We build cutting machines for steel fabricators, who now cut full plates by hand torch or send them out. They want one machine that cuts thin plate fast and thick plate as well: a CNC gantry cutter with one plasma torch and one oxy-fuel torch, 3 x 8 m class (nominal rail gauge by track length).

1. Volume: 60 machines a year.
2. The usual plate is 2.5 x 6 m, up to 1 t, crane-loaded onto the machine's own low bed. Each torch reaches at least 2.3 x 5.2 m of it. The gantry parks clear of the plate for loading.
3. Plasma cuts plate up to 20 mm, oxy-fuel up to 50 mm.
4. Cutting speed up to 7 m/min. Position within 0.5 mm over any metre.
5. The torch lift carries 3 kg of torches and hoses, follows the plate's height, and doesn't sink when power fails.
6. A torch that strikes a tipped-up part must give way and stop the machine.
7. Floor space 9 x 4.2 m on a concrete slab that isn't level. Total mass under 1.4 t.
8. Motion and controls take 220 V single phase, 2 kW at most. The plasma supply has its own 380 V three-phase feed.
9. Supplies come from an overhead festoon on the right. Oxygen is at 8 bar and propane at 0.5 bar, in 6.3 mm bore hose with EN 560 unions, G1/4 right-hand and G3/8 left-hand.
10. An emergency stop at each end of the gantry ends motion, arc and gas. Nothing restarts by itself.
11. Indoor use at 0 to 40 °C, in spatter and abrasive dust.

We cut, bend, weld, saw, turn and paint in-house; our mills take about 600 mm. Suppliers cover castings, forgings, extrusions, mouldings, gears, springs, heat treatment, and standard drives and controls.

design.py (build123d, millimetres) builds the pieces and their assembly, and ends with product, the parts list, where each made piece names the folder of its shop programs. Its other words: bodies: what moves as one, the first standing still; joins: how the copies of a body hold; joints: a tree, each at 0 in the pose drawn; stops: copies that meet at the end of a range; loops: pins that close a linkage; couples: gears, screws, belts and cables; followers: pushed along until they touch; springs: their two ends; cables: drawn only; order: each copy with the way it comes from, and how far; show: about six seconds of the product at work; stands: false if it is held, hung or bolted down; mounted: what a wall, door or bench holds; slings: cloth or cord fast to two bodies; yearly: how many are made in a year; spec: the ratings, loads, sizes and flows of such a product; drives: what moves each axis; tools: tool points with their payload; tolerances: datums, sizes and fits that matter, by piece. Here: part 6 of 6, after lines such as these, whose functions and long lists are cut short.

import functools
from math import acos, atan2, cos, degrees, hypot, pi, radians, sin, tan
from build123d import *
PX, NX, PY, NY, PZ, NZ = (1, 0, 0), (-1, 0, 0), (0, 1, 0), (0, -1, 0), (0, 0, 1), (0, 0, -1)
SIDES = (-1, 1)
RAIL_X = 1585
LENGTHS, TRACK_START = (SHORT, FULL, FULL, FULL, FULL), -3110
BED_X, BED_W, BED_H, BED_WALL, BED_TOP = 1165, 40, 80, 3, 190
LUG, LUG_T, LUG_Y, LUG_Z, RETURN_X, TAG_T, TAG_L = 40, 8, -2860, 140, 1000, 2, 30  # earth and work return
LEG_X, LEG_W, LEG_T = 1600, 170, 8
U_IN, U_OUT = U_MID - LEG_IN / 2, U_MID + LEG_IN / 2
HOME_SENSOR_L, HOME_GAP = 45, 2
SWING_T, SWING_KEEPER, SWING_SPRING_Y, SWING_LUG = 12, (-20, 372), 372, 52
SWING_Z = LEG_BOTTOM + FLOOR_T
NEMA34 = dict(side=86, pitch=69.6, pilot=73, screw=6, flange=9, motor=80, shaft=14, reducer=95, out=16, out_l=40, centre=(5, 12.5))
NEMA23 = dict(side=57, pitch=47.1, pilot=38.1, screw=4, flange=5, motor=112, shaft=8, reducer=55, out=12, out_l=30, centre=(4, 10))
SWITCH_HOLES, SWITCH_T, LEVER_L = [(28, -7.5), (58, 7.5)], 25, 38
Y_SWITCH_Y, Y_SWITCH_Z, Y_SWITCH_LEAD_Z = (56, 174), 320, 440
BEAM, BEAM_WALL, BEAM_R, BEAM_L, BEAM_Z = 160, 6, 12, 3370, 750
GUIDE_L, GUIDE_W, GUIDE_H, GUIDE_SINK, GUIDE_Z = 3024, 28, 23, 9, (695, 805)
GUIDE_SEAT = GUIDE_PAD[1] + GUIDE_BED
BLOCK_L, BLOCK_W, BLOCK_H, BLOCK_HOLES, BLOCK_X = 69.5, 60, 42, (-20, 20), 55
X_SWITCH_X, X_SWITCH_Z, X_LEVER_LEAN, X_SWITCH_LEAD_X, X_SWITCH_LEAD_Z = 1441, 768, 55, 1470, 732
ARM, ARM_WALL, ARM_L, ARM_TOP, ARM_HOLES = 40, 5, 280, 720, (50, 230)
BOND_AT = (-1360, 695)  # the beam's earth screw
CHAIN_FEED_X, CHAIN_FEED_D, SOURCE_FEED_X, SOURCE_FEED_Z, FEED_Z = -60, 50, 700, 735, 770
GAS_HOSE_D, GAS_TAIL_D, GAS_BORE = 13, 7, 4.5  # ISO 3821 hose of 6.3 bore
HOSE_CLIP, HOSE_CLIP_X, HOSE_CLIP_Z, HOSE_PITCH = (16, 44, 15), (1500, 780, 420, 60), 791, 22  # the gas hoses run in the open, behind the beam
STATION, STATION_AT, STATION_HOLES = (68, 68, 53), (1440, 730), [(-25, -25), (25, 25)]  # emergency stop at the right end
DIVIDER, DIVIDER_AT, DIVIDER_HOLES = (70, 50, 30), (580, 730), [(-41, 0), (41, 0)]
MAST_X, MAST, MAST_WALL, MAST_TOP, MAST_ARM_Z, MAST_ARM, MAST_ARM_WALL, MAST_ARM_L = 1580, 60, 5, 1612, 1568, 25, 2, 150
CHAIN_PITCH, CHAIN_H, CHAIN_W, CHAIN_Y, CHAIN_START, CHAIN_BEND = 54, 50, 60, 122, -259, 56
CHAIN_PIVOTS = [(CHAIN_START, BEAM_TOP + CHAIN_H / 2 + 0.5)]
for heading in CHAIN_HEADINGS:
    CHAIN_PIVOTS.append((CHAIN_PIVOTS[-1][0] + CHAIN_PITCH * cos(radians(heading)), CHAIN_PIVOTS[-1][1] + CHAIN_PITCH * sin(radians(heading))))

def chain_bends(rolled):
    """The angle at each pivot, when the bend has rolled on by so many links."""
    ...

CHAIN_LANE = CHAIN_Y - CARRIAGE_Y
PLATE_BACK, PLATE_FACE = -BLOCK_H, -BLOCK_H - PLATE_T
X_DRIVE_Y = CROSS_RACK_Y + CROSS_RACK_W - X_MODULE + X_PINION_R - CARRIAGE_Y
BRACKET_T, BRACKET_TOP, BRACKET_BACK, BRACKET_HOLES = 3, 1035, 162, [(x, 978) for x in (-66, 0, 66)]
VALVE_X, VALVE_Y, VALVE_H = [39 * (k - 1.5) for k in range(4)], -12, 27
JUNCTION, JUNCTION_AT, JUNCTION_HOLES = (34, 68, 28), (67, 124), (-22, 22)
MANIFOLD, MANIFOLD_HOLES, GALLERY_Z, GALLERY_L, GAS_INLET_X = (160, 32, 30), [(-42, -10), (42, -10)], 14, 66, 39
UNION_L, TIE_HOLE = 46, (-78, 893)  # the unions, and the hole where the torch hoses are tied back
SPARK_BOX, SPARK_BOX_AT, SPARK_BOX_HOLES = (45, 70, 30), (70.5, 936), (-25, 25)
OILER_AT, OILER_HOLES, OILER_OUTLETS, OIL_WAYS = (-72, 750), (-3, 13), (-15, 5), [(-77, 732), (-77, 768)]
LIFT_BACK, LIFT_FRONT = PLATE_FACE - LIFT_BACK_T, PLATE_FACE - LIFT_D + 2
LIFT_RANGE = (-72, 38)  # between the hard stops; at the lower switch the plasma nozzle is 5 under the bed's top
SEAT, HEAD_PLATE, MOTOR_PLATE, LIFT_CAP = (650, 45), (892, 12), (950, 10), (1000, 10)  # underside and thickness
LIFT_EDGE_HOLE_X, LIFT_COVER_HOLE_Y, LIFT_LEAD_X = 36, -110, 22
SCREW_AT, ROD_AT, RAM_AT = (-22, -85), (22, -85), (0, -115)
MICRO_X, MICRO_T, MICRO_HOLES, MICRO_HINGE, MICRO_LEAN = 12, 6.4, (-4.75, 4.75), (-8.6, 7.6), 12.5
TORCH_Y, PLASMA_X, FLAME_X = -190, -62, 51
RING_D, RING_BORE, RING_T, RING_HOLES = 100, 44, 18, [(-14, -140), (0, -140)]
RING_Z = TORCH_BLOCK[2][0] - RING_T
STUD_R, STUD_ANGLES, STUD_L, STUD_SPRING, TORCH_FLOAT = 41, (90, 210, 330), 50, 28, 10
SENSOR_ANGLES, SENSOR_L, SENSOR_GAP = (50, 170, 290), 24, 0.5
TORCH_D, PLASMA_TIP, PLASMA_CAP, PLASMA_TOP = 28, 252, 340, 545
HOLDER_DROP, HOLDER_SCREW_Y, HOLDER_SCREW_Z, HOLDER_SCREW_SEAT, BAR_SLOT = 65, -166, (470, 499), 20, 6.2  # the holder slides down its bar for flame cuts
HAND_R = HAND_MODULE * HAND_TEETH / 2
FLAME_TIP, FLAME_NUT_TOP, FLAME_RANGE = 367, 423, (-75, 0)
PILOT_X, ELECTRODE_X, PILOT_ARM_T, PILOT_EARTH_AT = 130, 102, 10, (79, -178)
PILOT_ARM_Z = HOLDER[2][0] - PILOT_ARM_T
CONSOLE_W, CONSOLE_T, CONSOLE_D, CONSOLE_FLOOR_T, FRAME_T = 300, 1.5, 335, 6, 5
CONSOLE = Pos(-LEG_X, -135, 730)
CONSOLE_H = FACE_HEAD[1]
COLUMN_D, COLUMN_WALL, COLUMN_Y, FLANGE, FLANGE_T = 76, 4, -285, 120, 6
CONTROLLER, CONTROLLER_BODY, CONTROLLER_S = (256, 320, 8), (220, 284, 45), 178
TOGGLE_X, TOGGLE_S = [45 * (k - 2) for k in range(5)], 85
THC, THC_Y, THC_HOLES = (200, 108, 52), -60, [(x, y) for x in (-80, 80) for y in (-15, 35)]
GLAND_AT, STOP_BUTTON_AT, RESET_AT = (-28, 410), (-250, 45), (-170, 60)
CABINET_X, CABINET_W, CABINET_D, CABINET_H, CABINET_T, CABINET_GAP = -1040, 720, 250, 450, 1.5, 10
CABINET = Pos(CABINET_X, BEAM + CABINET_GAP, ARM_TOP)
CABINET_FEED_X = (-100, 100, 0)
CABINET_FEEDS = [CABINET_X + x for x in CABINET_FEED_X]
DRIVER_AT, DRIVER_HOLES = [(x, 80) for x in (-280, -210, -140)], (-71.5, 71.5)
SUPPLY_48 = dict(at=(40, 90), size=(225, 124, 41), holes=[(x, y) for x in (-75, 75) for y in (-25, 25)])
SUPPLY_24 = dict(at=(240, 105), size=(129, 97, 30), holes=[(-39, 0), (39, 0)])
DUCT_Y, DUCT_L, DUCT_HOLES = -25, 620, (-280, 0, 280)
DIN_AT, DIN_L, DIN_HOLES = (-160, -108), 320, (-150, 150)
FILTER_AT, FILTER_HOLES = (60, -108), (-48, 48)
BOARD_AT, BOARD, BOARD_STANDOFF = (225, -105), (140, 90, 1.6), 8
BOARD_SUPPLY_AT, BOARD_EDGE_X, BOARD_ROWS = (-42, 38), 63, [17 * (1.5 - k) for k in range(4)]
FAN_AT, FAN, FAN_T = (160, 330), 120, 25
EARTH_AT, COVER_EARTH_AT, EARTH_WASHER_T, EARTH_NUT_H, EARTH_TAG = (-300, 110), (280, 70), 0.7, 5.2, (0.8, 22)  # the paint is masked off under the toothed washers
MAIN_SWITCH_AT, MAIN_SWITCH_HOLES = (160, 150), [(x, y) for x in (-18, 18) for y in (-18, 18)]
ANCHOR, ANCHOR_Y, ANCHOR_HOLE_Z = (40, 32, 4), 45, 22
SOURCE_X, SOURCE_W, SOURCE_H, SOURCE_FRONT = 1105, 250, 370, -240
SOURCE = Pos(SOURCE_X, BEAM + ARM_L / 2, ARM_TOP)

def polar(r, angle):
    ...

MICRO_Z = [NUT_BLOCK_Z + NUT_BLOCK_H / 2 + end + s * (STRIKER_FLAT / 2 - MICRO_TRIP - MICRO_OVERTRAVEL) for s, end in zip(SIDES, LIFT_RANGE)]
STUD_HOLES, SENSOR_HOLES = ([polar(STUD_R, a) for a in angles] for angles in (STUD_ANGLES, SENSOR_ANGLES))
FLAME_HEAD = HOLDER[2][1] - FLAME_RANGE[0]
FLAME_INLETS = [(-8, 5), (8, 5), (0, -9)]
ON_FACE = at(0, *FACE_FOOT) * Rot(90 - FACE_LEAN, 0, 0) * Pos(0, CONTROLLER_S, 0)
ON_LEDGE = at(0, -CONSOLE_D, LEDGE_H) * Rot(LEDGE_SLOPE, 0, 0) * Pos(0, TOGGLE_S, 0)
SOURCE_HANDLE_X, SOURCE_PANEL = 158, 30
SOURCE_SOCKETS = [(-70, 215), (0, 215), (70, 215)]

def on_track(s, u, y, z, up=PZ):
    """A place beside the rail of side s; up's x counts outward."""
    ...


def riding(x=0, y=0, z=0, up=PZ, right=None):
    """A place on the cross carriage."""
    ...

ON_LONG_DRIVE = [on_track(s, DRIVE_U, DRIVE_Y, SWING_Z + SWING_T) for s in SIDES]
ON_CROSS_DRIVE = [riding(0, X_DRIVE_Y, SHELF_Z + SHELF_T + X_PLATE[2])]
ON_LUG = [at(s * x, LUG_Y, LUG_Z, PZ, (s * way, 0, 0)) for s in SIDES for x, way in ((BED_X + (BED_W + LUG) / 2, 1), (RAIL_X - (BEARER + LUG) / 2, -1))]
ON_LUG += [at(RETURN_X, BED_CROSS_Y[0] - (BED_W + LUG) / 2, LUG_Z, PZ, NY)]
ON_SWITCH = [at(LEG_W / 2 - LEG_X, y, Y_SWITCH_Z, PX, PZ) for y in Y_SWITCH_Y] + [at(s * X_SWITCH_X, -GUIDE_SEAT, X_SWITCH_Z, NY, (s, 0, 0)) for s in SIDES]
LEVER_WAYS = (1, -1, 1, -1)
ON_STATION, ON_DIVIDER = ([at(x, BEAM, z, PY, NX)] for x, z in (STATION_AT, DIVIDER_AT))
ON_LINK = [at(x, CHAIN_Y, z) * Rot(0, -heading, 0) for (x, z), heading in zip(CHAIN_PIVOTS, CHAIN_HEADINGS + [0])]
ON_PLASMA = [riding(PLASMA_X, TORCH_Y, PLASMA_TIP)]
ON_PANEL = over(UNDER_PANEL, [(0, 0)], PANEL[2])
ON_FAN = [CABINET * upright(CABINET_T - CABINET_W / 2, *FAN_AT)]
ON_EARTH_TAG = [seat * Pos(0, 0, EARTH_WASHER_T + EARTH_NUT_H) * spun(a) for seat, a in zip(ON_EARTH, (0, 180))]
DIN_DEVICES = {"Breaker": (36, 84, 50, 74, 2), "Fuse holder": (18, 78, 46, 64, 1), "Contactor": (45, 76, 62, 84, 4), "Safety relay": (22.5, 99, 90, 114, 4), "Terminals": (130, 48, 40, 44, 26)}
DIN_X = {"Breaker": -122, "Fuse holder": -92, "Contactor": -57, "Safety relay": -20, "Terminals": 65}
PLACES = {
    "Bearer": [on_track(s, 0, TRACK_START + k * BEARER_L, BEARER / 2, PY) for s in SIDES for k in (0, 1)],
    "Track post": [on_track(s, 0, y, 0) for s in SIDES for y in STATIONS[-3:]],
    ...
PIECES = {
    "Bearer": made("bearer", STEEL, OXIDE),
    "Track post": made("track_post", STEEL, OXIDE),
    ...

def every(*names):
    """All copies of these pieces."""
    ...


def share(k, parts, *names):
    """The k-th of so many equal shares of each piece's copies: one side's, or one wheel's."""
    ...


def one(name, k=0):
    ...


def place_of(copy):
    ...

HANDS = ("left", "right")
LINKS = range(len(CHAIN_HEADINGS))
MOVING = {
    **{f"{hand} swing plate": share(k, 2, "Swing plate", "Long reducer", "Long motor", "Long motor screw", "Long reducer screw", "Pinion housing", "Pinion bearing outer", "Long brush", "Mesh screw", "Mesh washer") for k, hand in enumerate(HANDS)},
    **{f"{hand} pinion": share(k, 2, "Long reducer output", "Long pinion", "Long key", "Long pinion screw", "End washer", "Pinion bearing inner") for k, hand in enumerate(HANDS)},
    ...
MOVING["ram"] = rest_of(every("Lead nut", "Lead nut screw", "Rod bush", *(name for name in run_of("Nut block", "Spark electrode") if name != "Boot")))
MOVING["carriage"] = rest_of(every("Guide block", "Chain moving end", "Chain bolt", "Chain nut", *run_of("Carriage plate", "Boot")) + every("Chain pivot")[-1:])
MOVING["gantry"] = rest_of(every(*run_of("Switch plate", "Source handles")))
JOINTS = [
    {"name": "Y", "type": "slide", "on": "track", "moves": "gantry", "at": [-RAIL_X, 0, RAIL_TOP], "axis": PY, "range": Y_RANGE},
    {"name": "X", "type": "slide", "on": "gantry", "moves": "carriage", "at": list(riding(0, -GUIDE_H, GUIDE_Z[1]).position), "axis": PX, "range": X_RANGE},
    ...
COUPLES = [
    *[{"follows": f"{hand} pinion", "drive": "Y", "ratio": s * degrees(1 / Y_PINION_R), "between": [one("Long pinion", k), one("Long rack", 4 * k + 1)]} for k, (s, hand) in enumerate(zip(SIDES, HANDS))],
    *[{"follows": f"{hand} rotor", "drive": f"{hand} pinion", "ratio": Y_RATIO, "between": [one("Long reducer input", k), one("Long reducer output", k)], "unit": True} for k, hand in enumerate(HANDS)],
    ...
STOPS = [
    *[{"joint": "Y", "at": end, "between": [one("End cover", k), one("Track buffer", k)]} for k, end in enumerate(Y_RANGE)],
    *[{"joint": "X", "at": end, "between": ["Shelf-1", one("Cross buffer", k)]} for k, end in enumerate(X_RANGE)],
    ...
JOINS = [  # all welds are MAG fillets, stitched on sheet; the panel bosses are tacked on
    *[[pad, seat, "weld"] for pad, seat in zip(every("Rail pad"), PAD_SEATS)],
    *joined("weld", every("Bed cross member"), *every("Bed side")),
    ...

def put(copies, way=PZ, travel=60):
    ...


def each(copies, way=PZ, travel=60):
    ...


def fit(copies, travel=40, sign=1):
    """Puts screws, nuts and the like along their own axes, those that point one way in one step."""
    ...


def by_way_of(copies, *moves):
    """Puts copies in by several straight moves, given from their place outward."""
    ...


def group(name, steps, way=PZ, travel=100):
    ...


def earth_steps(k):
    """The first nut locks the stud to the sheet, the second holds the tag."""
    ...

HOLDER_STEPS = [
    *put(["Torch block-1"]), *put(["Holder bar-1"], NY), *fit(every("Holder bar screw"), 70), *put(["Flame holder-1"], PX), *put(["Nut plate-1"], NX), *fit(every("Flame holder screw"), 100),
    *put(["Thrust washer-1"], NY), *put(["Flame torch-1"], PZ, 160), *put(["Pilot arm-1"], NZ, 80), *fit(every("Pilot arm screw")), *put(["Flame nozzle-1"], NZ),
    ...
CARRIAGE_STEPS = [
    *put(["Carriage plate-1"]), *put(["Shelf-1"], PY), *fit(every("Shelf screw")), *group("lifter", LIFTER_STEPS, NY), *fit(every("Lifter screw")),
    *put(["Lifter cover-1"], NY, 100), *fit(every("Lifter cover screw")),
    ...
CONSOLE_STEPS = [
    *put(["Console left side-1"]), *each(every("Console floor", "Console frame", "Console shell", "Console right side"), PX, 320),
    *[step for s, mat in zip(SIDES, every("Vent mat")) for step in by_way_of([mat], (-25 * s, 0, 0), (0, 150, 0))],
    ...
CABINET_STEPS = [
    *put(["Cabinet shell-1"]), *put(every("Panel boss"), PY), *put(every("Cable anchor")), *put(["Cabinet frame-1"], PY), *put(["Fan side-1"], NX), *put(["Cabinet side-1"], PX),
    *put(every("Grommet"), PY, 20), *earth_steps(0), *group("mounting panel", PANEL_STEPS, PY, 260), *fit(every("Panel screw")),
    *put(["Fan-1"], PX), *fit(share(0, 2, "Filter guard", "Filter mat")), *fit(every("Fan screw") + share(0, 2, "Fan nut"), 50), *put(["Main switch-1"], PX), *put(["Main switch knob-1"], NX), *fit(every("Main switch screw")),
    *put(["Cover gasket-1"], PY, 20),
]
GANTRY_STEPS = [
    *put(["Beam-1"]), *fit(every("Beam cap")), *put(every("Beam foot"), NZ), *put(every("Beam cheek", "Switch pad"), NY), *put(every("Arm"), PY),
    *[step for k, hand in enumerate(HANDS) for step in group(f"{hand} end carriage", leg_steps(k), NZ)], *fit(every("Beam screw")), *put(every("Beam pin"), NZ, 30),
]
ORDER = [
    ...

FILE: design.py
    *[step for k, s in enumerate(SIDES) for step in each(share(k, 2, "Short rack", "Long rack"), (s, 0, 0))], *fit(every("Long rack screw")),
    *fit(every("Fishplate")), *fit(every("Fishplate screw")), *[step for k, s in enumerate(SIDES) for step in put(share(k, 2, "End stop"), (-s, 0, 0))],
    *put(every("Rail clamp"), PZ, 20), *fit(every("Clamp screw")), *fit(every("Push screw"), 50), *fit(every("End stop screw", "Track buffer")), *fit(every("Dog spacer")), *put(every("Dog"), PX), *fit(every("Dog screw"), 120),
    *put(["Home flag-1"], NX), *fit(every("Home flag screw")),
    *put(every("Bed leg", "Bed prop")), *put(every("Bed side")), *put(every("Bed cross member"), PZ, 100), *put(["Bed spine-1"], PZ, 100),
    *put(every("Earth lug"), PZ, 20), *put(every("Ring terminal"), PZ, 20), *fit(every("Lug screw"), 20),
    *group("bridge", GANTRY_STEPS), *fit(every("Rail keeper"), 100), *fit(every("Rail keeper screw")), *fit(every("Beam grommet", "Feed grommet", "Deck grommet", "Face grommet"), 20, -1), *fit(every("Pedestal grommet"), 40, -1),
    *fit(every("Side grommet", "Deck plug", "Cap trim", "Bond washer"), 20), *fit(["Bond screw-1"], 20),
    *fit(every("Stop station", "Station button")), *fit(every("Hose clip", "Voltage divider")), *fit(every("Hose clip screw", "Box screw"), 60),
    *put(every("Guide bed"), NY), *put(every("Guide pad"), NY), *put(every("Guide"), NY), *fit(every("Guide screw")), *[step for k in (1, 0) for step in by_way_of(every("Guide block")[k::2], (-1500, 0, 0), (0, -60, 0))], *put(["Cross rack-1"]), *fit(every("Cross rack screw")),
    *put(every("Cross stop")), *fit(every("Cross stop screw", "Cross buffer")),
    *[step for k in range(4) for step in fit(share(k, 4, "Limit switch", "Limit switch head", "Limit switch lever"))], *fit(every("Limit switch screw")),
    {"group": "cross carriage", "steps": CARRIAGE_STEPS}, *by_way_of(["@cross carriage"], (0, 0, 18), (0, -250, 0)), *fit(every("Block screw")),
    *put(["Boot-1"], NZ, 180), *group("torch holders", HOLDER_STEPS, NZ, 60), *fit(every("Torch block screw")),
    *[{"put": links, "in_place": "opened"} for links in (["Chain fixed end-1"], every("Chain link")[::2], every("Chain link")[1::2], ["Chain moving end-1"], every("Chain pivot"))], *fit(every("Chain screw", "Chain bolt")), *fit(every("Chain nut"), 20),
    *group("mast", [*each(every("Mast foot", "Mast", "Mast cap")), *put(["Mast arm-1"], NX), *fit(["Eye bolt-1"])]), *fit(every("Mast screw")),
    *group("console", CONSOLE_STEPS), *fit(every("Column screw")), *fit(["Console grommet-1"], 25), *group("cabinet", CABINET_STEPS), *put(every("Plasma source", "Source front", "Source handles")), *fit(every("Arm screw")), *fit(every("Cabinet nut"), 20),
    *group("cabinet cover with its earth stud", [*put(["Cabinet cover-1"]), *earth_steps(1), *fit(share(1, 2, "Filter guard", "Filter mat")), *fit(every("Outlet screw") + share(1, 2, "Fan nut"))], PY),
    *fit(every("End cover", "Console cover")), *put(every("Hood"), (0, 0.6, 0.8)), *fit(every("End cover screw", "Hood screw", "Console cover screw", "Cabinet cover screw")),
]


def cut_to(links, y, seconds):
    free = [k - links for k in (17, 18)]
    chain = {f"link {k + 1}": chain_bends(links)[k] - chain_bends(0)[k] for k in LINKS if k not in free}
    return {"move": {"X": 2 * CHAIN_PITCH * links, "Y": y, **chain}, "seconds": seconds, "steady": True}


SHOW = [
    {"move": {"Z": BED_TOP + 6 + 2 - PLASMA_TIP}, "seconds": 0.6},
    *[cut_to(k, 0, 0.18) for k in range(1, 7)],
    {"move": {"Y": -700}, "seconds": 0.8},
    *[cut_to(k, y, 0.2) for k, y in zip(range(5, -1, -1), (-940, -1005, -1025, -1005, -940, -700))],
    {"move": {"Y": 0}, "seconds": 0.8},
    {"move": {"Z": LIFT_RANGE[1] - 8, "holder height": -HOLDER_DROP, "handwheel": degrees(70 / HAND_R)}, "seconds": 0.7},
    {"move": {"Z": BED_TOP + 20 + 6 + HOLDER_DROP + 70 - FLAME_TIP}, "seconds": 0.4},
    {"move": {"Y": 300}, "seconds": 0.6},
    {"move": {"Y": 0, "Z": 0, "holder height": 0, "handwheel": 0}, "seconds": 0.6},
]

# Supply rails
#   220 V, 10 A     festoon > mast > beam > main switch > two-pole breaker C10 > filter
#   earth           terminal 0 and the panel > the cabinet's stud > cover and beam; tracks and bed are bonded at their lugs
#   48 V, 12.5 A    drive supply, fed through the contactor > three stepper drivers, 7.2 A peak each, for motors of 4.2 A
#   24 V, 6.5 A     control supply > 6 A fuse > terminal 1 > controller and safety relay; 0 V on terminal 2
#   24 V, switched  terminal 1 > the contactor's third pole > terminal 3 > relay board and height controller; 115 W on both together
#   380 V, 32 A     festoon > plasma source, with its air hose; the work return runs from the bed's lug by the festoon to the source
# Emergency stop
#   two stop buttons              in series on both channels of the safety relay, by terminals 20 and 25
#   safety relay                  one contact feeds the contactor's coil: all three axes, arc and gas go off; another goes by terminal 21
#                                 to the controller's stop input, which ends the program and drops its outputs
#   reset button                  in series with the contactor's mirror contact; freeing a stop button, or mains coming back, starts nothing:
#                                 reset must be pressed and let go, and then the controller's start key
# Loads and inputs
#   left and right long motors    drivers 1 and 2; 4 x 1 mm2 through the beam and the pedestals
#   cross motor                   driver 3; 4 x 1 mm2 through the chain; step and direction of each of the three by terminals 12 to 14
#   height controller             its own cable: 24 V from terminals 3 and 2, and terminals 22 to 24; a short lead to the controller
#   lift motor, 1.6 A             bridge of the height controller > terminal 22 > carriage cable > junction box
#   lift microswitches            limit inputs of the height controller, by terminal 23 and the same cables
#   three collision sensors       in series, by terminal 23: the height controller's touch input while it seeks the plate, else the controller's stop
#   four gas valves, spark unit   relays K1 to K3; inputs on terminals 4 to 6, outputs on 8 to 10 > carriage cable > junction box
#   plasma start                  relay K4, input on terminal 7; terminal 11 > source control lead
#   arc voltage                   source > isolating divider 100:1 > terminal 24 > height controller
#   four limit switches           normally closed inputs of the controller; one lead each to terminals 15 to 18
#   home sensor                   terminal 19; in homing each long motor stops at its own switch, which squares the gantry
#   five toggle switches          manual inputs of the controller
#   fan                           24 V from the control supply
# The motors are open-loop steppers without encoders or brakes; the lead screw locks itself.
BLACK_CABLE, GREY_CABLE, RED_HOSE, BLUE_HOSE, EARTH_WIRE = "black rubber", "#6e7072 plastic", "#d42a38 plastic", "#24478f plastic", "#7fae2c plastic"
HOSE_D, TORCH_LEAD_D, MOTOR_CABLE_D, LEAD_D, WIRE_D = 11, 16, 8, 4, 3
GAS_LANES, LEAD_LANE, MOTOR_LANE, CONTROL_LANE = [(13, 3), (13, -11)], (-10, -8), (-14, 11), (-3, 11)  # across and up in the chain's lower run
LOOP_FRONT, LOOP_BACK, LOOP_LEAD, LOOP_PITCH = -168, -95, -77, GAS_HOSE_D + 1  # left of the lifter the loops hang back, and pass behind the console


def on(body, *points, seat=Location()):
    return [(body, (seat * Pos(*p)).position) for p in points]


def rounded(corners, radius):
    """Points and directions where the straight runs begin and end; short runs make the bends tighter."""
    legs = [b[1] - a[1] for a, b in zip(corners, corners[1:])]
    reach = [0, *(radius * tan(radians(a.get_angle(b)) / 2) for a, b in zip(legs, legs[1:])), 0]
    room = [1, *(min(1, leg.length / (a + b + 1e-9)) for leg, a, b in zip(legs, reach, reach[1:])), 1]
    reach = [r * min(a, b) for r, a, b in zip(reach, room, room[1:])]
    through = []
    for leg, a, b, before, after in zip(legs, corners, corners[1:], reach, reach[1:]):
        way = leg.normalized()
        ends = [(a[0], a[1] + way * before), (b[0], b[1] - way * after)]
        if leg.length - before - after < 3:
            ends = ends[:1] if before == 0 else ends[1:]
        through += [[body, [round(v, 2) for v in p], [round(v, 4) for v in way]] for body, p in ends]
    return through


def cable(d, finish, *corners, radius=None):
    return {"d": d, "finish": finish, "through": rounded(corners, radius or 3.5 * d)}


def on_carriage(*points, body="carriage"):
    return on(body, *points, seat=riding())


def in_cabinet(*points):
    return on("gantry", *points, seat=ON_PANEL[0])


def in_console(*points, seat=Location()):
    return on("gantry", *points, seat=CONSOLE * seat)


def from_festoon(lane):
    x, y = MAST_X + MAST / 2 + 7, 54 + 14 * lane
    return on("gantry", (1850, y, 1465 + 6 * lane), (1690, y, 1605 - 4 * lane), (x, y, 1570), (x, y, 950))


def down_mast(lane, z):
    """From the festoon down the mast, and into the beam by the window in its cap."""
    y = from_festoon(lane)[0][1].Y
    return from_festoon(lane) + on("gantry", (1730, y, 870), (1730, y, z), (1500, y, z))


def into_cabinet(feed, dx, dz, y):
    """From a lane of the beam through a grommet."""
    x, z = CABINET_FEEDS[feed] + dx, FEED_Z + dz
    return on("gantry", (x, y, z), (x, 340, z))


def down_pedestal(s, dx, dy, z, low):
    return on("gantry", (s * LEG_X + dx, BEAM / 2 + dy, z), (s * LEG_X + dx, BEAM / 2 + dy, low))


def from_feed(before, place):
    """Up through the beam's feed hole to one place of the chain's section."""
    (y, up), low = place, CHAIN_PIVOTS[0][1] + place[1]
    return before + on("gantry", (CHAIN_FEED_X + up, CHAIN_Y + y, before[-1][1].Z), (CHAIN_FEED_X + up, CHAIN_Y + y, low + 36), (CHAIN_START + 75, CHAIN_Y + y, low))


def behind_beam(k, lane):
    """A gas hose from the mast round the beam's end, through the clips, and over the top toward the chain."""
    x, y, z, turn = 1712 - 16 * k, BEAM + GAS_HOSE_D / 2, HOSE_CLIP_Z - SIDES[k] * HOSE_PITCH / 2, -5 - 10 * k
    low = CHAIN_PIVOTS[0][1] + lane[1]
    return from_festoon(k) + on("gantry", (x, from_festoon(k)[0][1].Y, 865), (x, y, 865), (x, y, z), (turn, y, z), (turn - 80, y + 4, low), (CHAIN_START + 100, CHAIN_Y + lane[0], low))


def through_chain(d, finish, before, place, after, from_inside=True):
    """Along the chain at one place of its section, and on over the carriage."""
    y, up = place
    low, high = CHAIN_PIVOTS[0][1] + up, CHAIN_PIVOTS[-1][1] - up
    start = (from_feed(before, place) if from_inside else before) + on("gantry", (CHAIN_START + 20, CHAIN_Y + y, low))
    links = [[f"link {k + 1}", [round(v, 2) for v in (ON_LINK[k] * Pos(CHAIN_PITCH / 2, y, -up)).position], [round(v, 4) for v in ON_LINK[k].x_axis.direction]] for k in LINKS]
    end = on("carriage", (CHAIN_PIVOTS[-1][0] + CHAIN_PITCH / 2, CHAIN_Y + y, high)) + on_carriage((after[0], CHAIN_LANE + y, high)) + after[1:]
    return {"d": d, "finish": finish, "through": rounded(start, 3.4 * d) + links + rounded(end, 3.4 * d)}


def terminal(name, pole, poles, upper=True):
    """A screw terminal of a device on the top hat rail, on the mounting panel."""
    width, length, shoulder = DIN_DEVICES[name][:3]
    return DIN_AT[0] + DIN_X[name] + width * ((pole + 0.5) / poles - 0.5), DIN_AT[1] + (0.38 if upper else -0.38) * length, shoulder


def landing(x, y, h):
    """The last run of a field cable, from in front of the panel."""
    return in_cabinet((x, y, 175), (x, y, h))


def ducted(a, b, lane, finish=BLACK_CABLE):
    """A pair of wires between two terminals, by way of the duct."""
    y, deep = DUCT_Y + 4 * (lane % 7 - 3), 10 + 7 * (lane // 7)
    over_a, over_b = (max(p[2], 45) + 30 for p in (a, b))
    return cable(WIRE_D, finish, *in_cabinet(a, (*a[:2], over_a), (a[0], y, over_a), (a[0], y, deep), (b[0], y, deep), (b[0], y, over_b), (*b[:2], over_b), b))


def row(pole, upper=True):
    return terminal("Terminals", pole, DIN_DEVICES["Terminals"][4], upper)


def driver_plug(k, y):
    return DRIVER_AT[k][0] + 12, DRIVER_AT[k][1] + y, 109


def supply_terminal(supply, y):
    return supply["at"][0] + supply["size"][0] / 2 - 8, supply["at"][1] + y, 18


def from_box(y, z, *points):
    """A lead out of the junction box, forward along the bracket's right edge."""
    return on_carriage((JUNCTION_AT[0] + JUNCTION[0] / 2, y, z), (104, y, z), (104, -50, z), *points)


FILTER_IN, FILTER_OUT = [(FILTER_AT[0] + x, FILTER_AT[1] + 12, 36) for x in (-30, 30)]
BOARD_TERMINALS = [(BOARD_AT[0] + x, BOARD_AT[1] + y, BOARD_STANDOFF + BOARD[2]) for x, y in (BOARD_SUPPLY_AT, *((s * BOARD_EDGE_X, y) for s in SIDES for y in BOARD_ROWS))]
PANEL_WIRES = [
    *[wire for k in (0, 1) for wire in ((terminal("Breaker", k, 2), FILTER_IN), (FILTER_OUT, terminal("Contactor", k, 4)), (terminal("Contactor", k, 4, False), supply_terminal(SUPPLY_48, 10 * k - 45)))],
    (FILTER_OUT, supply_terminal(SUPPLY_24, -30)), (row(1), terminal("Contactor", 2, 4)), (terminal("Contactor", 2, 4, False), row(3)),
    *[(supply_terminal(SUPPLY_48, 15 * k), driver_plug(k, -52)) for k in range(3)], (supply_terminal(SUPPLY_24, 10), terminal("Fuse holder", 0, 1)),
    *[(row(12 + k), driver_plug(k, 36)) for k in range(3)], (row(2), terminal("Contactor", 3, 4)), *zip(map(row, range(3, 12)), BOARD_TERMINALS),
    *[(row(pole), terminal("Safety relay", k, 4)) for k, pole in enumerate((1, 20, 25, 21))], *[(terminal("Safety relay", k, 4, False), terminal("Contactor", 3, 4, k)) for k in (0, 1)],
]
VALVE_OUT, FLAME_TOP = (VALVE_Y - 35, BRACKET_TOP + MANIFOLD[2] + 14), FLAME_HEAD + 130
HOSE_TAILS = [(s * GAS_INLET_X, VALVE_Y + MANIFOLD[1] / 2 + UNION_L, BRACKET_TOP + GALLERY_Z) for s in SIDES]
SOCKETS = [(SOURCE_X + SOURCE_FRONT - SOURCE_PANEL - 26, SOURCE.position.Y + y, ARM_TOP + z) for y, z in SOURCE_SOCKETS]
SENSOR_ENDS = [(PLASMA_X + x, TORCH_Y + y, RING_Z + RING_T - SENSOR_GAP - SENSOR_L) for x, y in SENSOR_HOLES]
CONSOLE_PLUGS = [(x, -103, -CONTROLLER_BODY[2] - 8) for x in (-60, 0, 60)]


def torch_hose(k, end):
    """From a valve in a hanging loop across the lifter, which leaves slack for the vertical strokes."""
    front, back, shift = LOOP_FRONT - LOOP_PITCH * (k % 2), LOOP_BACK - LOOP_PITCH * (k % 2), LOOP_PITCH * (k // 2)
    top = [(VALVE_X[k], *VALVE_OUT), (VALVE_X[k], -125, VALVE_OUT[1]), (18 + shift, front, 1062), (shift - 5, front, 985), (-52, front, 945 - shift), (-92, back, 912 - shift), (-130, back, 885 - shift)]
    loop = [(shift - 186, back, 820), (shift - 160, back, 722 + shift), (-92, back, 722 + shift), (-55, front, 740 + shift)]
    return cable(GAS_HOSE_D, RED_HOSE if k > 1 else BLUE_HOSE, *on_carriage(*top), *on_carriage(*loop, body="ram"), *end, radius=70)


def to_inlet(k):
    x, y = FLAME_X + FLAME_INLETS[k][0], TORCH_Y + FLAME_INLETS[k][1]
    return on_carriage((x, y, FLAME_TOP + 78), (x, y, FLAME_TOP), body="flame torch")


def bundled(cables, near, finish="white plastic"):
    """A cable tie round these cables, where they pass nearest to a point."""
    nearest = [min(c["through"], key=lambda p: (Vector(p[1]) - near[1]).length) for c in cables]
    body, along = nearest[0][0], sum((Vector(p[2]) for p in nearest), Vector())
    plane = Plane(sum((Vector(p[1]) for p in nearest), Vector()) / len(nearest), z_dir=along)
    r = max(hypot(*tuple(plane.to_local_coords(Vector(p[1])))[:2]) + c["d"] / 2 for p, c in zip(nearest, cables)) + 1
    ring = [(plane.from_local_coords(polar(r, a)), plane.from_local_coords(polar(1, a + 90)) - plane.origin) for a in range(0, 361, 60)]
    return {"d": 3, "finish": finish, "through": [[body, [round(v, 2) for v in p], [round(v, 4) for v in way]] for p, way in ring]}


def from_source(socket, x, dx, dz, y):
    """From a socket of the plasma source into a lane of the beam."""
    return on("gantry", socket, (x, *socket[1:]), (SOURCE_FEED_X + dx, socket[1], SOURCE_FEED_Z + dz), (SOURCE_FEED_X + dx, y, SOURCE_FEED_Z + dz))


def to_console(dx, dy, z, top, low=430):
    """From the beam's left end down the pedestal, forward under the deck and up the column."""
    return down_pedestal(-1, dx, dy, z, low) + on("gantry", (dx - LEG_X, COLUMN_Y + dy, low), (dx - LEG_X, COLUMN_Y + dy, top))


def oil_line(s, k):
    """From the distributor through the carriage plate to the inner end of a guide block, below (k = 0) or above."""
    (x, z), outlet, front, behind = OIL_WAYS[k], OILER_AT[0] + OILER_OUTLETS[s > 0], PLATE_FACE - 7, PLATE_BACK + 9 + 2 * s
    tip, loop = (OILER_AT[1] + SIDES[k] * rise for rise in (15, 36))
    return cable(WIRE_D, "clear", *on_carriage((outlet, front, tip), (outlet, front, loop), (x + 2 * s, front - 14, loop), (x + 2 * s, front - 14, z), (x + 2 * s, behind, z),
                                               (4 * s, behind, z), (4 * s, behind, GUIDE_Z[k]), (s * (BLOCK_X - BLOCK_L / 2), behind, GUIDE_Z[k])))


def from_lug(k):
    return on("track", *[(x, 0, LUG_T + 4.6) for x in (TAG_L, TAG_L + 40)], seat=ON_LUG[k])


def tie(x):
    """Round the cables of one feed, and through their anchor."""
    low, middle = CABINET_T + ANCHOR_HOLE_Z, FEED_Z - ARM_TOP
    return cable(2, "black plastic", *on("gantry", *[(x + dx, ANCHOR_Y, z) for dx, z in ((0, low), (10, low), (19, middle + 8), (0, middle + 19), (-19, middle + 8), (-10, low), (-1, low))], seat=CABINET))


def main_switch_lead(dz):
    y, z = MAIN_SWITCH_AT
    return on("gantry", (25 - CABINET_W / 2, y + 55, z + dz), (25 - CABINET_W / 2, y + 21.5, z + dz), seat=CABINET)


def to_tag(k):
    return on("gantry", *[(x, 0, 2.6) for x in (EARTH_TAG[1] + 30, EARTH_TAG[1])], seat=ON_EARTH_TAG[k])


def on_divider(s):
    return on("gantry", *[(s * x, 18, DIVIDER[2] / 2) for x in (DIVIDER[0] / 2, DIVIDER[0] / 2 + 30)], seat=ON_DIVIDER[0])


TIE_PATH = [(0, -50, 0), (0, -36, 0), (-14, -36, -2), (-46, -68, -14), (-46, -117, -14), (-22, -126, 24), (-4, -96, 20), (0, -66, 0), (0, -51, 0)]  # through the plate and round the loops
MAST_HOSES = [
    *[through_chain(GAS_HOSE_D, RED_HOSE, behind_beam(k, lane), lane, [tail[0], *on_carriage((tail[0], tail[1] + 32, tail[2]), tail)], False) for k, (lane, tail) in enumerate(zip(GAS_LANES, HOSE_TAILS))],
    cable(HOSE_D, RED_HOSE, *down_mast(2, 735), *on("gantry", (900, 80, SOURCE_FEED_Z + 9)), *from_source(SOCKETS[0], 700, -7, 9, 80)[::-1]),  # air
    cable(HOSE_D, RED_HOSE, *down_mast(3, 750), *on("gantry", (900, 96, SOURCE_FEED_Z - 6)), *from_source(SOCKETS[2], 672, -9, -6, 96)[::-1]),  # work return
]
TORCH_HOSES = [*[torch_hose(k, to_inlet(k)) for k in range(3)], torch_hose(3, on_carriage((0, -216, 770), body="ram") + on_carriage((55, -220, 690), (PILOT_X, TORCH_Y, 655), (PILOT_X, TORCH_Y, 595), body="flame torch"))]
TORCH_LEAD = through_chain(TORCH_LEAD_D, BLACK_CABLE, from_source(SOCKETS[1], 750, 9, 3, 110) + on("gantry", (500, CHAIN_Y + LEAD_LANE[0], 750), (300, CHAIN_Y + LEAD_LANE[0], 750)), LEAD_LANE, [
    -40, *on_carriage((92, CHAIN_LANE + LEAD_LANE[0], 1092), (92, -152, 1092), (80, -152, 950), (-66, -154, 900), (-92, LOOP_LEAD, 885), (-150, LOOP_LEAD, 860)), *on_carriage((-208, LOOP_LEAD, 790), (-175, LOOP_LEAD - 6, 675), body="ram"),
    *on_carriage((PLASMA_X, TORCH_Y, 600), (PLASMA_X, TORCH_Y, PLASMA_TOP), body="plasma torch")])
CABLES = [  # a pair or a multicore is drawn as one cable, to the first of its terminals, and hoses without their crimped ferrules
    cable(9, BLACK_CABLE, *down_mast(4, 764), *into_cabinet(1, 8, -6, 104), *on("gantry", (-200, 215, 60), seat=CABINET), *main_switch_lead(-10)),
    cable(7, BLACK_CABLE, *main_switch_lead(10)[::-1], *landing(*terminal("Breaker", 0, 2, False))),
    cable(TORCH_LEAD_D, BLACK_CABLE, *on("gantry", (1850, 122, 1480), (1690, 122, 1600), (MAST_X, 122, 1560), (MAST_X, 122, 980), (1670, 250, 790), (1500, 300, 780), (SOURCE_X + 228.2, 300, 780))),
    *MAST_HOSES,
    cable(6, GREY_CABLE, *from_source((SOCKETS[1][0] + 26, SOCKETS[1][1] - 35, 895), 785, 4, -13, 60), *into_cabinet(0, 9, -8, 60), *landing(*row(11, False))),
    cable(LEAD_D, BLACK_CABLE, *on("gantry", (SOCKETS[1][0] + 26, SOCKETS[0][1], 895), (770, SOCKETS[0][1], 895), (740, 200, 780)), *on_divider(-1)[::-1]),  # arc voltage
    cable(LEAD_D, GREY_CABLE, *on_divider(1), *on("gantry", (515, 205, 720), (SOURCE_FEED_X - 5, 205, SOURCE_FEED_Z - 17), (SOURCE_FEED_X - 5, 48, SOURCE_FEED_Z - 17)), *into_cabinet(2, 8, -8, 48), *landing(*row(24, False))),
    TORCH_LEAD,
    through_chain(MOTOR_CABLE_D, GREY_CABLE, (into_cabinet(1, 8, 8, 115) + landing(*driver_plug(2, -24)))[::-1] + on("gantry", (-300, CHAIN_Y + MOTOR_LANE[0], 778)), MOTOR_LANE, [
        -70, *on_carriage((0, 108, 1085), (0, X_DRIVE_Y, 1085), (0, X_DRIVE_Y, ON_CROSS_DRIVE[0].position.Z + NEMA23["reducer"] + NEMA23["motor"] + 8))]),
    through_chain(10, GREY_CABLE, (into_cabinet(0, 5, 8, 100) + landing(*row(8, False)))[::-1] + on("gantry", (-1000, 100, 790), (-300, CHAIN_Y + CONTROL_LANE[0], 790)), CONTROL_LANE, [JUNCTION_AT[0] - JUNCTION[0] / 2]),
    *[cable(MOTOR_CABLE_D, GREY_CABLE, *(into_cabinet(1, -8, 7 * s, 90) + landing(*driver_plug(k, -24)))[::-1], *down_pedestal(s, 9 * s, 9, FEED_Z + 7 * s, 580),
            *on(f"{hand} swing plate", (0, 0, 278), (0, 0, NEMA34["reducer"] + NEMA34["motor"] + 8), seat=ON_LONG_DRIVE[k])) for k, (s, hand) in enumerate(zip(SIDES, HANDS))],
    cable(12, BLACK_CABLE, *(into_cabinet(0, -7, 0, 72) + landing(*row(4, False)))[::-1], *to_console(-5, -8, FEED_Z, 790), *in_console((-5, -70, 100), (0, -70, 170)),
          *in_console((0, -103, -100), CONSOLE_PLUGS[1], seat=ON_FACE)[1:]),
    cable(6, RED_HOSE, *(into_cabinet(0, -6, -11, 70) + landing(*row(20, False)))[::-1], *to_console(7, -9, FEED_Z - 11, 780),
          *in_console((-50, STOP_BUTTON_AT[0] + 30, 45), (-50, *STOP_BUTTON_AT), (48 - CONSOLE_W / 2, *STOP_BUTTON_AT))),
    cable(LEAD_D, BLACK_CABLE, *in_console((48 - CONSOLE_W / 2, *RESET_AT), (-70, *RESET_AT), (-70, STOP_BUTTON_AT[0] + 6, STOP_BUTTON_AT[1]), (48 - CONSOLE_W / 2, STOP_BUTTON_AT[0] + 6, STOP_BUTTON_AT[1]))),  # two cores of the stop cable
    cable(5, RED_HOSE, *on("gantry", (STATION_AT[0], BEAM + 3, STATION_AT[1]), (STATION_AT[0], 130, STATION_AT[1]), (1300, 140, 700), (-800, 140, 700)), *into_cabinet(2, 8, 6, 125), *landing(*row(25, False))),
    cable(MOTOR_CABLE_D, GREY_CABLE, *(into_cabinet(2, -6, 4, 55) + landing(*row(22, False)))[::-1], *to_console(3, 2, FEED_Z + 4, 790, 448), *in_console((-60, -60, 120), (-60, *GLAND_AT),
          (-CONSOLE_W / 2 - 40, *GLAND_AT), (-CONSOLE_W / 2 - 34, 24, GLAND_AT[1]), (-70, 24, GLAND_AT[1]), (-70, 24, CONSOLE_H + 20), (-70, THC_Y + THC[1] / 2, CONSOLE_H + 20))),  # height controller
    cable(LEAD_D, BLACK_CABLE, *on("gantry", (0, 0, HOME_SENSOR_L), (0, 0, 170), seat=PLACES["Home sensor"][0]), *down_pedestal(1, -8, -8, FEED_Z + 20, 440)[::-1], *on("gantry", (-800, 72, FEED_Z + 20)),
          *into_cabinet(2, -4, -9, 72), *landing(*row(19, False))),
    *[cable(LEAD_D, BLACK_CABLE, *on("gantry", (84, 0, SWITCH_T / 2), (Y_SWITCH_LEAD_Z - Y_SWITCH_Z, 0, SWITCH_T / 2), (Y_SWITCH_LEAD_Z - Y_SWITCH_Z, 0, -40), seat=ON_SWITCH[k]),
            *down_pedestal(-1, 6 + 5 * k, 10 - 7 * k, FEED_Z - 5 * k, Y_SWITCH_LEAD_Z)[::-1], *into_cabinet(0, 12 - 8 * k, -5 * k, 90 - 7 * k), *landing(*row(15 + k, False))) for k in (0, 1)],
    *[cable(LEAD_D, BLACK_CABLE, *on("gantry", *[(s * x, y, z) for x, y, z in ((X_SWITCH_X + 84, -GUIDE_SEAT - SWITCH_T / 2, X_SWITCH_Z), (X_SWITCH_X + 104, -GUIDE_SEAT - SWITCH_T / 2, X_SWITCH_Z), (X_SWITCH_X + 104, -15, X_SWITCH_LEAD_Z),
                                                                                (X_SWITCH_LEAD_X, -15, X_SWITCH_LEAD_Z), (X_SWITCH_LEAD_X, 35, X_SWITCH_LEAD_Z))]),
            *into_cabinet(0, -7 + 9 * k, 10 - 22 * k, 35), *landing(*row(17 + k, False))) for k, s in enumerate(SIDES)],
    *[ducted(a, b, lane) for lane, (a, b) in enumerate(PANEL_WIRES)],
    cable(WIRE_D, RED_HOSE, *landing(*terminal("Fuse holder", 0, 1, False))[::-1], *landing(*row(1, False))),
    cable(WIRE_D, EARTH_WIRE, *landing(*row(0, False))[::-1], *on("gantry", (EARTH_AT[0] + 90, EARTH_AT[1], 40), seat=CABINET), *to_tag(0)),
    cable(WIRE_D, EARTH_WIRE, *to_tag(0)[::-1], *on("gantry", (-170, 200, 30), seat=CABINET), *to_tag(1)),
    cable(WIRE_D, EARTH_WIRE, *on("gantry", (*EARTH_AT, -6), (*EARTH_AT, BOND_AT[1] - ARM_TOP), seat=CABINET), *on("gantry", (BOND_AT[0], BEAM + 40, BOND_AT[1]), (BOND_AT[0], BEAM + 4, BOND_AT[1]))),
    *[cable(8, EARTH_WIRE, *from_lug(2 * k), *on("track", (s * (BED_X + RAIL_X - 70) / 2, LUG_Y - 60, LUG_Z - 60)), *from_lug(2 * k + 1)[::-1]) for k, s in enumerate(SIDES)],
    cable(HOSE_D, RED_HOSE, *from_lug(4), *on("track", (RETURN_X, TRACK_START - 90, HOSE_D / 2), (1850, TRACK_START - 90, HOSE_D / 2))),  # work return, on to the festoon
    *map(tie, CABINET_FEED_X),
    *[oil_line(s, k) for s in SIDES for k in (0, 1)],
    cable(WIRE_D, BLACK_CABLE, *landing(*supply_terminal(SUPPLY_24, 30))[::-1], *on("gantry", (30, -56, FAN_T + 40), (30, -56, FAN_T), seat=ON_FAN[0])),
    cable(5, BLACK_CABLE, *in_console(CONSOLE_PLUGS[2], (60, -103, -125), seat=ON_FACE), *in_console((60, *GLAND_AT),
          (CONSOLE_W / 2 + 36, *GLAND_AT), (CONSOLE_W / 2 + 30, 16, GLAND_AT[1]), (70, 16, GLAND_AT[1]), (70, 16, CONSOLE_H + 20), (70, THC_Y + THC[1] / 2, CONSOLE_H + 20))),

    *[cable(WIRE_D, GREY_CABLE, *in_console((x, 0, -22), (x, 0, -55), seat=ON_LEDGE), *in_console((-76 + 8 * k, -103, -85), (-76 + 8 * k, *CONSOLE_PLUGS[0][1:]), seat=ON_FACE)) for k, x in enumerate(TOGGLE_X)],
    *TORCH_HOSES,
    *[bundled(TORCH_HOSES, near) for near in on_carriage((20, -175, 1010), (-30, -175, 950), (-180, -102, 800), (-115, -102, 730))],
    *[bundled([TORCH_LEAD], near) for near in on_carriage((10, -152, 920), (-195, -82, 780), (-125, -130, 645), (-80, -175, 605))],
    bundled(TORCH_HOSES[3:], *on_carriage((55, -220, 690))),
    cable(3, "white plastic", *on_carriage(*[(TIE_HOLE[0] + x, y, TIE_HOLE[1] + z) for x, y, z in TIE_PATH]), radius=8),
    cable(3, BLUE_HOSE, *on("gantry", *[(MAST_X + MAST / 2 + x, y, 1400) for x, y in ((2, 116), (15, 116), (15, 46), (2, 46))]), radius=6),
    *[cable(WIRE_D, BLACK_CABLE, *on_carriage((54 + 5 * k, 90, BRACKET_TOP + JUNCTION[2]), (54 + 5 * k, 90, 1112), (x, 35, 1112), (x, VALVE_Y + 13, 1112))) for k, x in enumerate(VALVE_X)],
    *[cable(WIRE_D, finish, *from_box(95 + 5 * k, 1058, (SCREW_AT[0] + 13 * s + 25, -85, 1066), (SCREW_AT[0] + 13 * s, -85, 1066), (SCREW_AT[0] + 13 * s, SCREW_AT[1], sum(MOTOR_PLATE) + 90)))
      for k, (s, finish) in enumerate(zip(SIDES, (BLACK_CABLE, RED_HOSE)))],
    *[cable(WIRE_D, GREY_CABLE, *from_box(110 + 5 * k, 1050, *[(x, LIFT_BACK - 3.5, level) for x, level in path]))
      for k, path in enumerate(([(LIFT_LEAD_X + 3, 1050), (LIFT_LEAD_X + 3, MICRO_Z[0] + 25), (MICRO_X + 8, MICRO_Z[0] + 16), (MICRO_X + 8, MICRO_Z[0] + 8.3)], [(MICRO_X + 8, 1050), (MICRO_X + 8, MICRO_Z[1] + 8.3)]))],
    cable(LEAD_D, BLACK_CABLE, *from_box(125, 1044, (96, -70, 990), (128, -70, 940), (112, -70, 872), (82, -70, 872), (82, -70, SPARK_BOX_AT[1] - SPARK_BOX[1] / 2)), radius=40),
    cable(LEAD_D, "white plastic", *on_carriage((62, -76, SPARK_BOX_AT[1] - SPARK_BOX[1] / 2), (62, -76, 860), (70, -150, 800)), *on_carriage((75, -160, 700), body="ram"),
          *on_carriage((ELECTRODE_X + 8, TORCH_Y + 14, 620), (ELECTRODE_X, TORCH_Y, 540), (ELECTRODE_X, TORCH_Y, 480), body="flame torch"), radius=60),
    cable(WIRE_D, BLACK_CABLE, *on_carriage((72, -76, SPARK_BOX_AT[1] - SPARK_BOX[1] / 2), (72, -76, 855), (77, -148, 798)),
          *on_carriage((82, -158, 700), body="ram"), *on_carriage((108, -174, 580), (108, -174, 420), (*PILOT_EARTH_AT, 420), (*PILOT_EARTH_AT, PILOT_ARM_Z - 4), body="flame torch"), radius=60),  # the spark's return
    cable(WIRE_D, BLACK_CABLE, *from_box(135, 1040, (52, -105, 1020), (54, -105, 625), (-40, -70, 600)), *on_carriage((-45, -85, 430), (*SENSOR_ENDS[0][:2], 425), SENSOR_ENDS[0], body="ram")),
    *[cable(WIRE_D, BLACK_CABLE, *on_carriage(a, (*a[:2], 432), (PLASMA_X + polar(55, angle + 60)[0], TORCH_Y + polar(55, angle + 60)[1], 432), (*b[:2], 432), b, body="ram"))
      for a, b, angle in zip(SENSOR_ENDS, SENSOR_ENDS[1:], SENSOR_ANGLES)],
    *[cable(2, "zinc steel", *on("gantry", (MAST_X + 130, 47, z + 12), (MAST_X - 32, 47, z), (MAST_X - 32, 133, z), (MAST_X + 45, 133, z), (MAST_X + 45, 44, z))) for z in (985, 1215, 1490)],  # wire ties
]

product = {
    "name": "CNC gantry plasma and flame cutter",
    "yearly": 60,
    "pieces": PIECES,
    "bodies": {"track": [], **MOVING},
    "joins": JOINS,
    "tolerances": {"together": [["Lifter back", plate] for plate in ("Lifter seat", "Bearing plate", "Motor plate")]},  # screwed up bare, reamed, and kept as a numbered set
    "joints": JOINTS,
    "stops": STOPS,
    "couples": COUPLES,
    "loops": [{"between": [f"link {len(LINKS)}", "carriage"], "at": list(ON_LINK[-1].position), "axis": PY}],
    "followers": [{"joint": f"switch lever {k + 1}", "between": [one("Limit switch lever", k), cam], "toward": -s} for k, (s, cam) in enumerate(zip(LEVER_WAYS, ("Dog-1", "Dog-2", "Guide block-3", "Guide block-4")))]
    + [{"joint": f"lift switch {k + 1}", "between": [leaf, "Striker-1"], "toward": 1} for k, leaf in enumerate(every("Microswitch leaf"))],
    "springs": [{"copy": one("Mesh spring", k), "from": [f"{hand} swing plate", list(on_track(s, SWING_LUG, SWING_SPRING_Y, SWING_Z + SWING_T / 2).position)],
                 "to": ["gantry", list(on_track(s, U_OUT, SWING_SPRING_Y, SWING_Z + SWING_T / 2).position)]} for k, (s, hand) in enumerate(zip(SIDES, HANDS))]
    + [{"copy": spring, "from": ["plasma torch", list(place_of(spring).position)], "to": ["ram", list((place_of(spring) * Pos(0, 0, STUD_SPRING)).position)]} for spring in every("Stud spring")],
    "slings": [["Boot-1", "carriage", "ram"]],
    "drives": [  # rated at half the holding torque, with reducers of 90%; the lead screw passes 30%
        {"joint": "Y", "by": ["Long motor-1", "Long rotor-1"], "rated": 1000, "peak": 2000, "speed": 133},
        {"joint": "X", "by": ["Cross motor-1", "Cross rotor-1"], "rated": 450, "peak": 900, "speed": 133},  # 1.5 N m x 5 / 15 mm
        {"joint": "Z", "by": ["Lift motor-1", "Lift motor shaft-1"], "rated": 180, "peak": 230, "speed": 33},  # 0.2 N m, 1000 rpm, 2 mm a turn; the peak is at the height controller's 2 A
    ],
    "tools": [{"on": "Plasma nozzle-1", "at": list(ON_PLASMA[0].position), "payload_kg": 3}],
    "cables": CABLES,
    "order": ORDER,
    "show": SHOW,
    "stands": False,
    "mounted": every("Bearer", "Track post", "Bed leg", "Bed prop"),  # grouted into the floor
    "spec": {
        "grams": 1200000,
        "volts": 220,
        "watts": 2000,  # connected load without the plasma source; the two supplies draw 850 at most
        "hot": {"Pilot nozzle-1": 200, "Flame nozzle-1": 200, "Plasma nozzle-1": 250},
        "flows": [{"of": gas, "bar": bar, "in": list(riding(x, y - 3, z).position), "out": list(riding(outlet, VALVE_OUT[0] + 3, VALVE_OUT[1]).position), "bore": 4}
                  for gas, bar, (x, y, z), outlet in zip(("oxygen", "propane"), (8, 0.5), HOSE_TAILS, VALVE_X[::3])],
    },
}
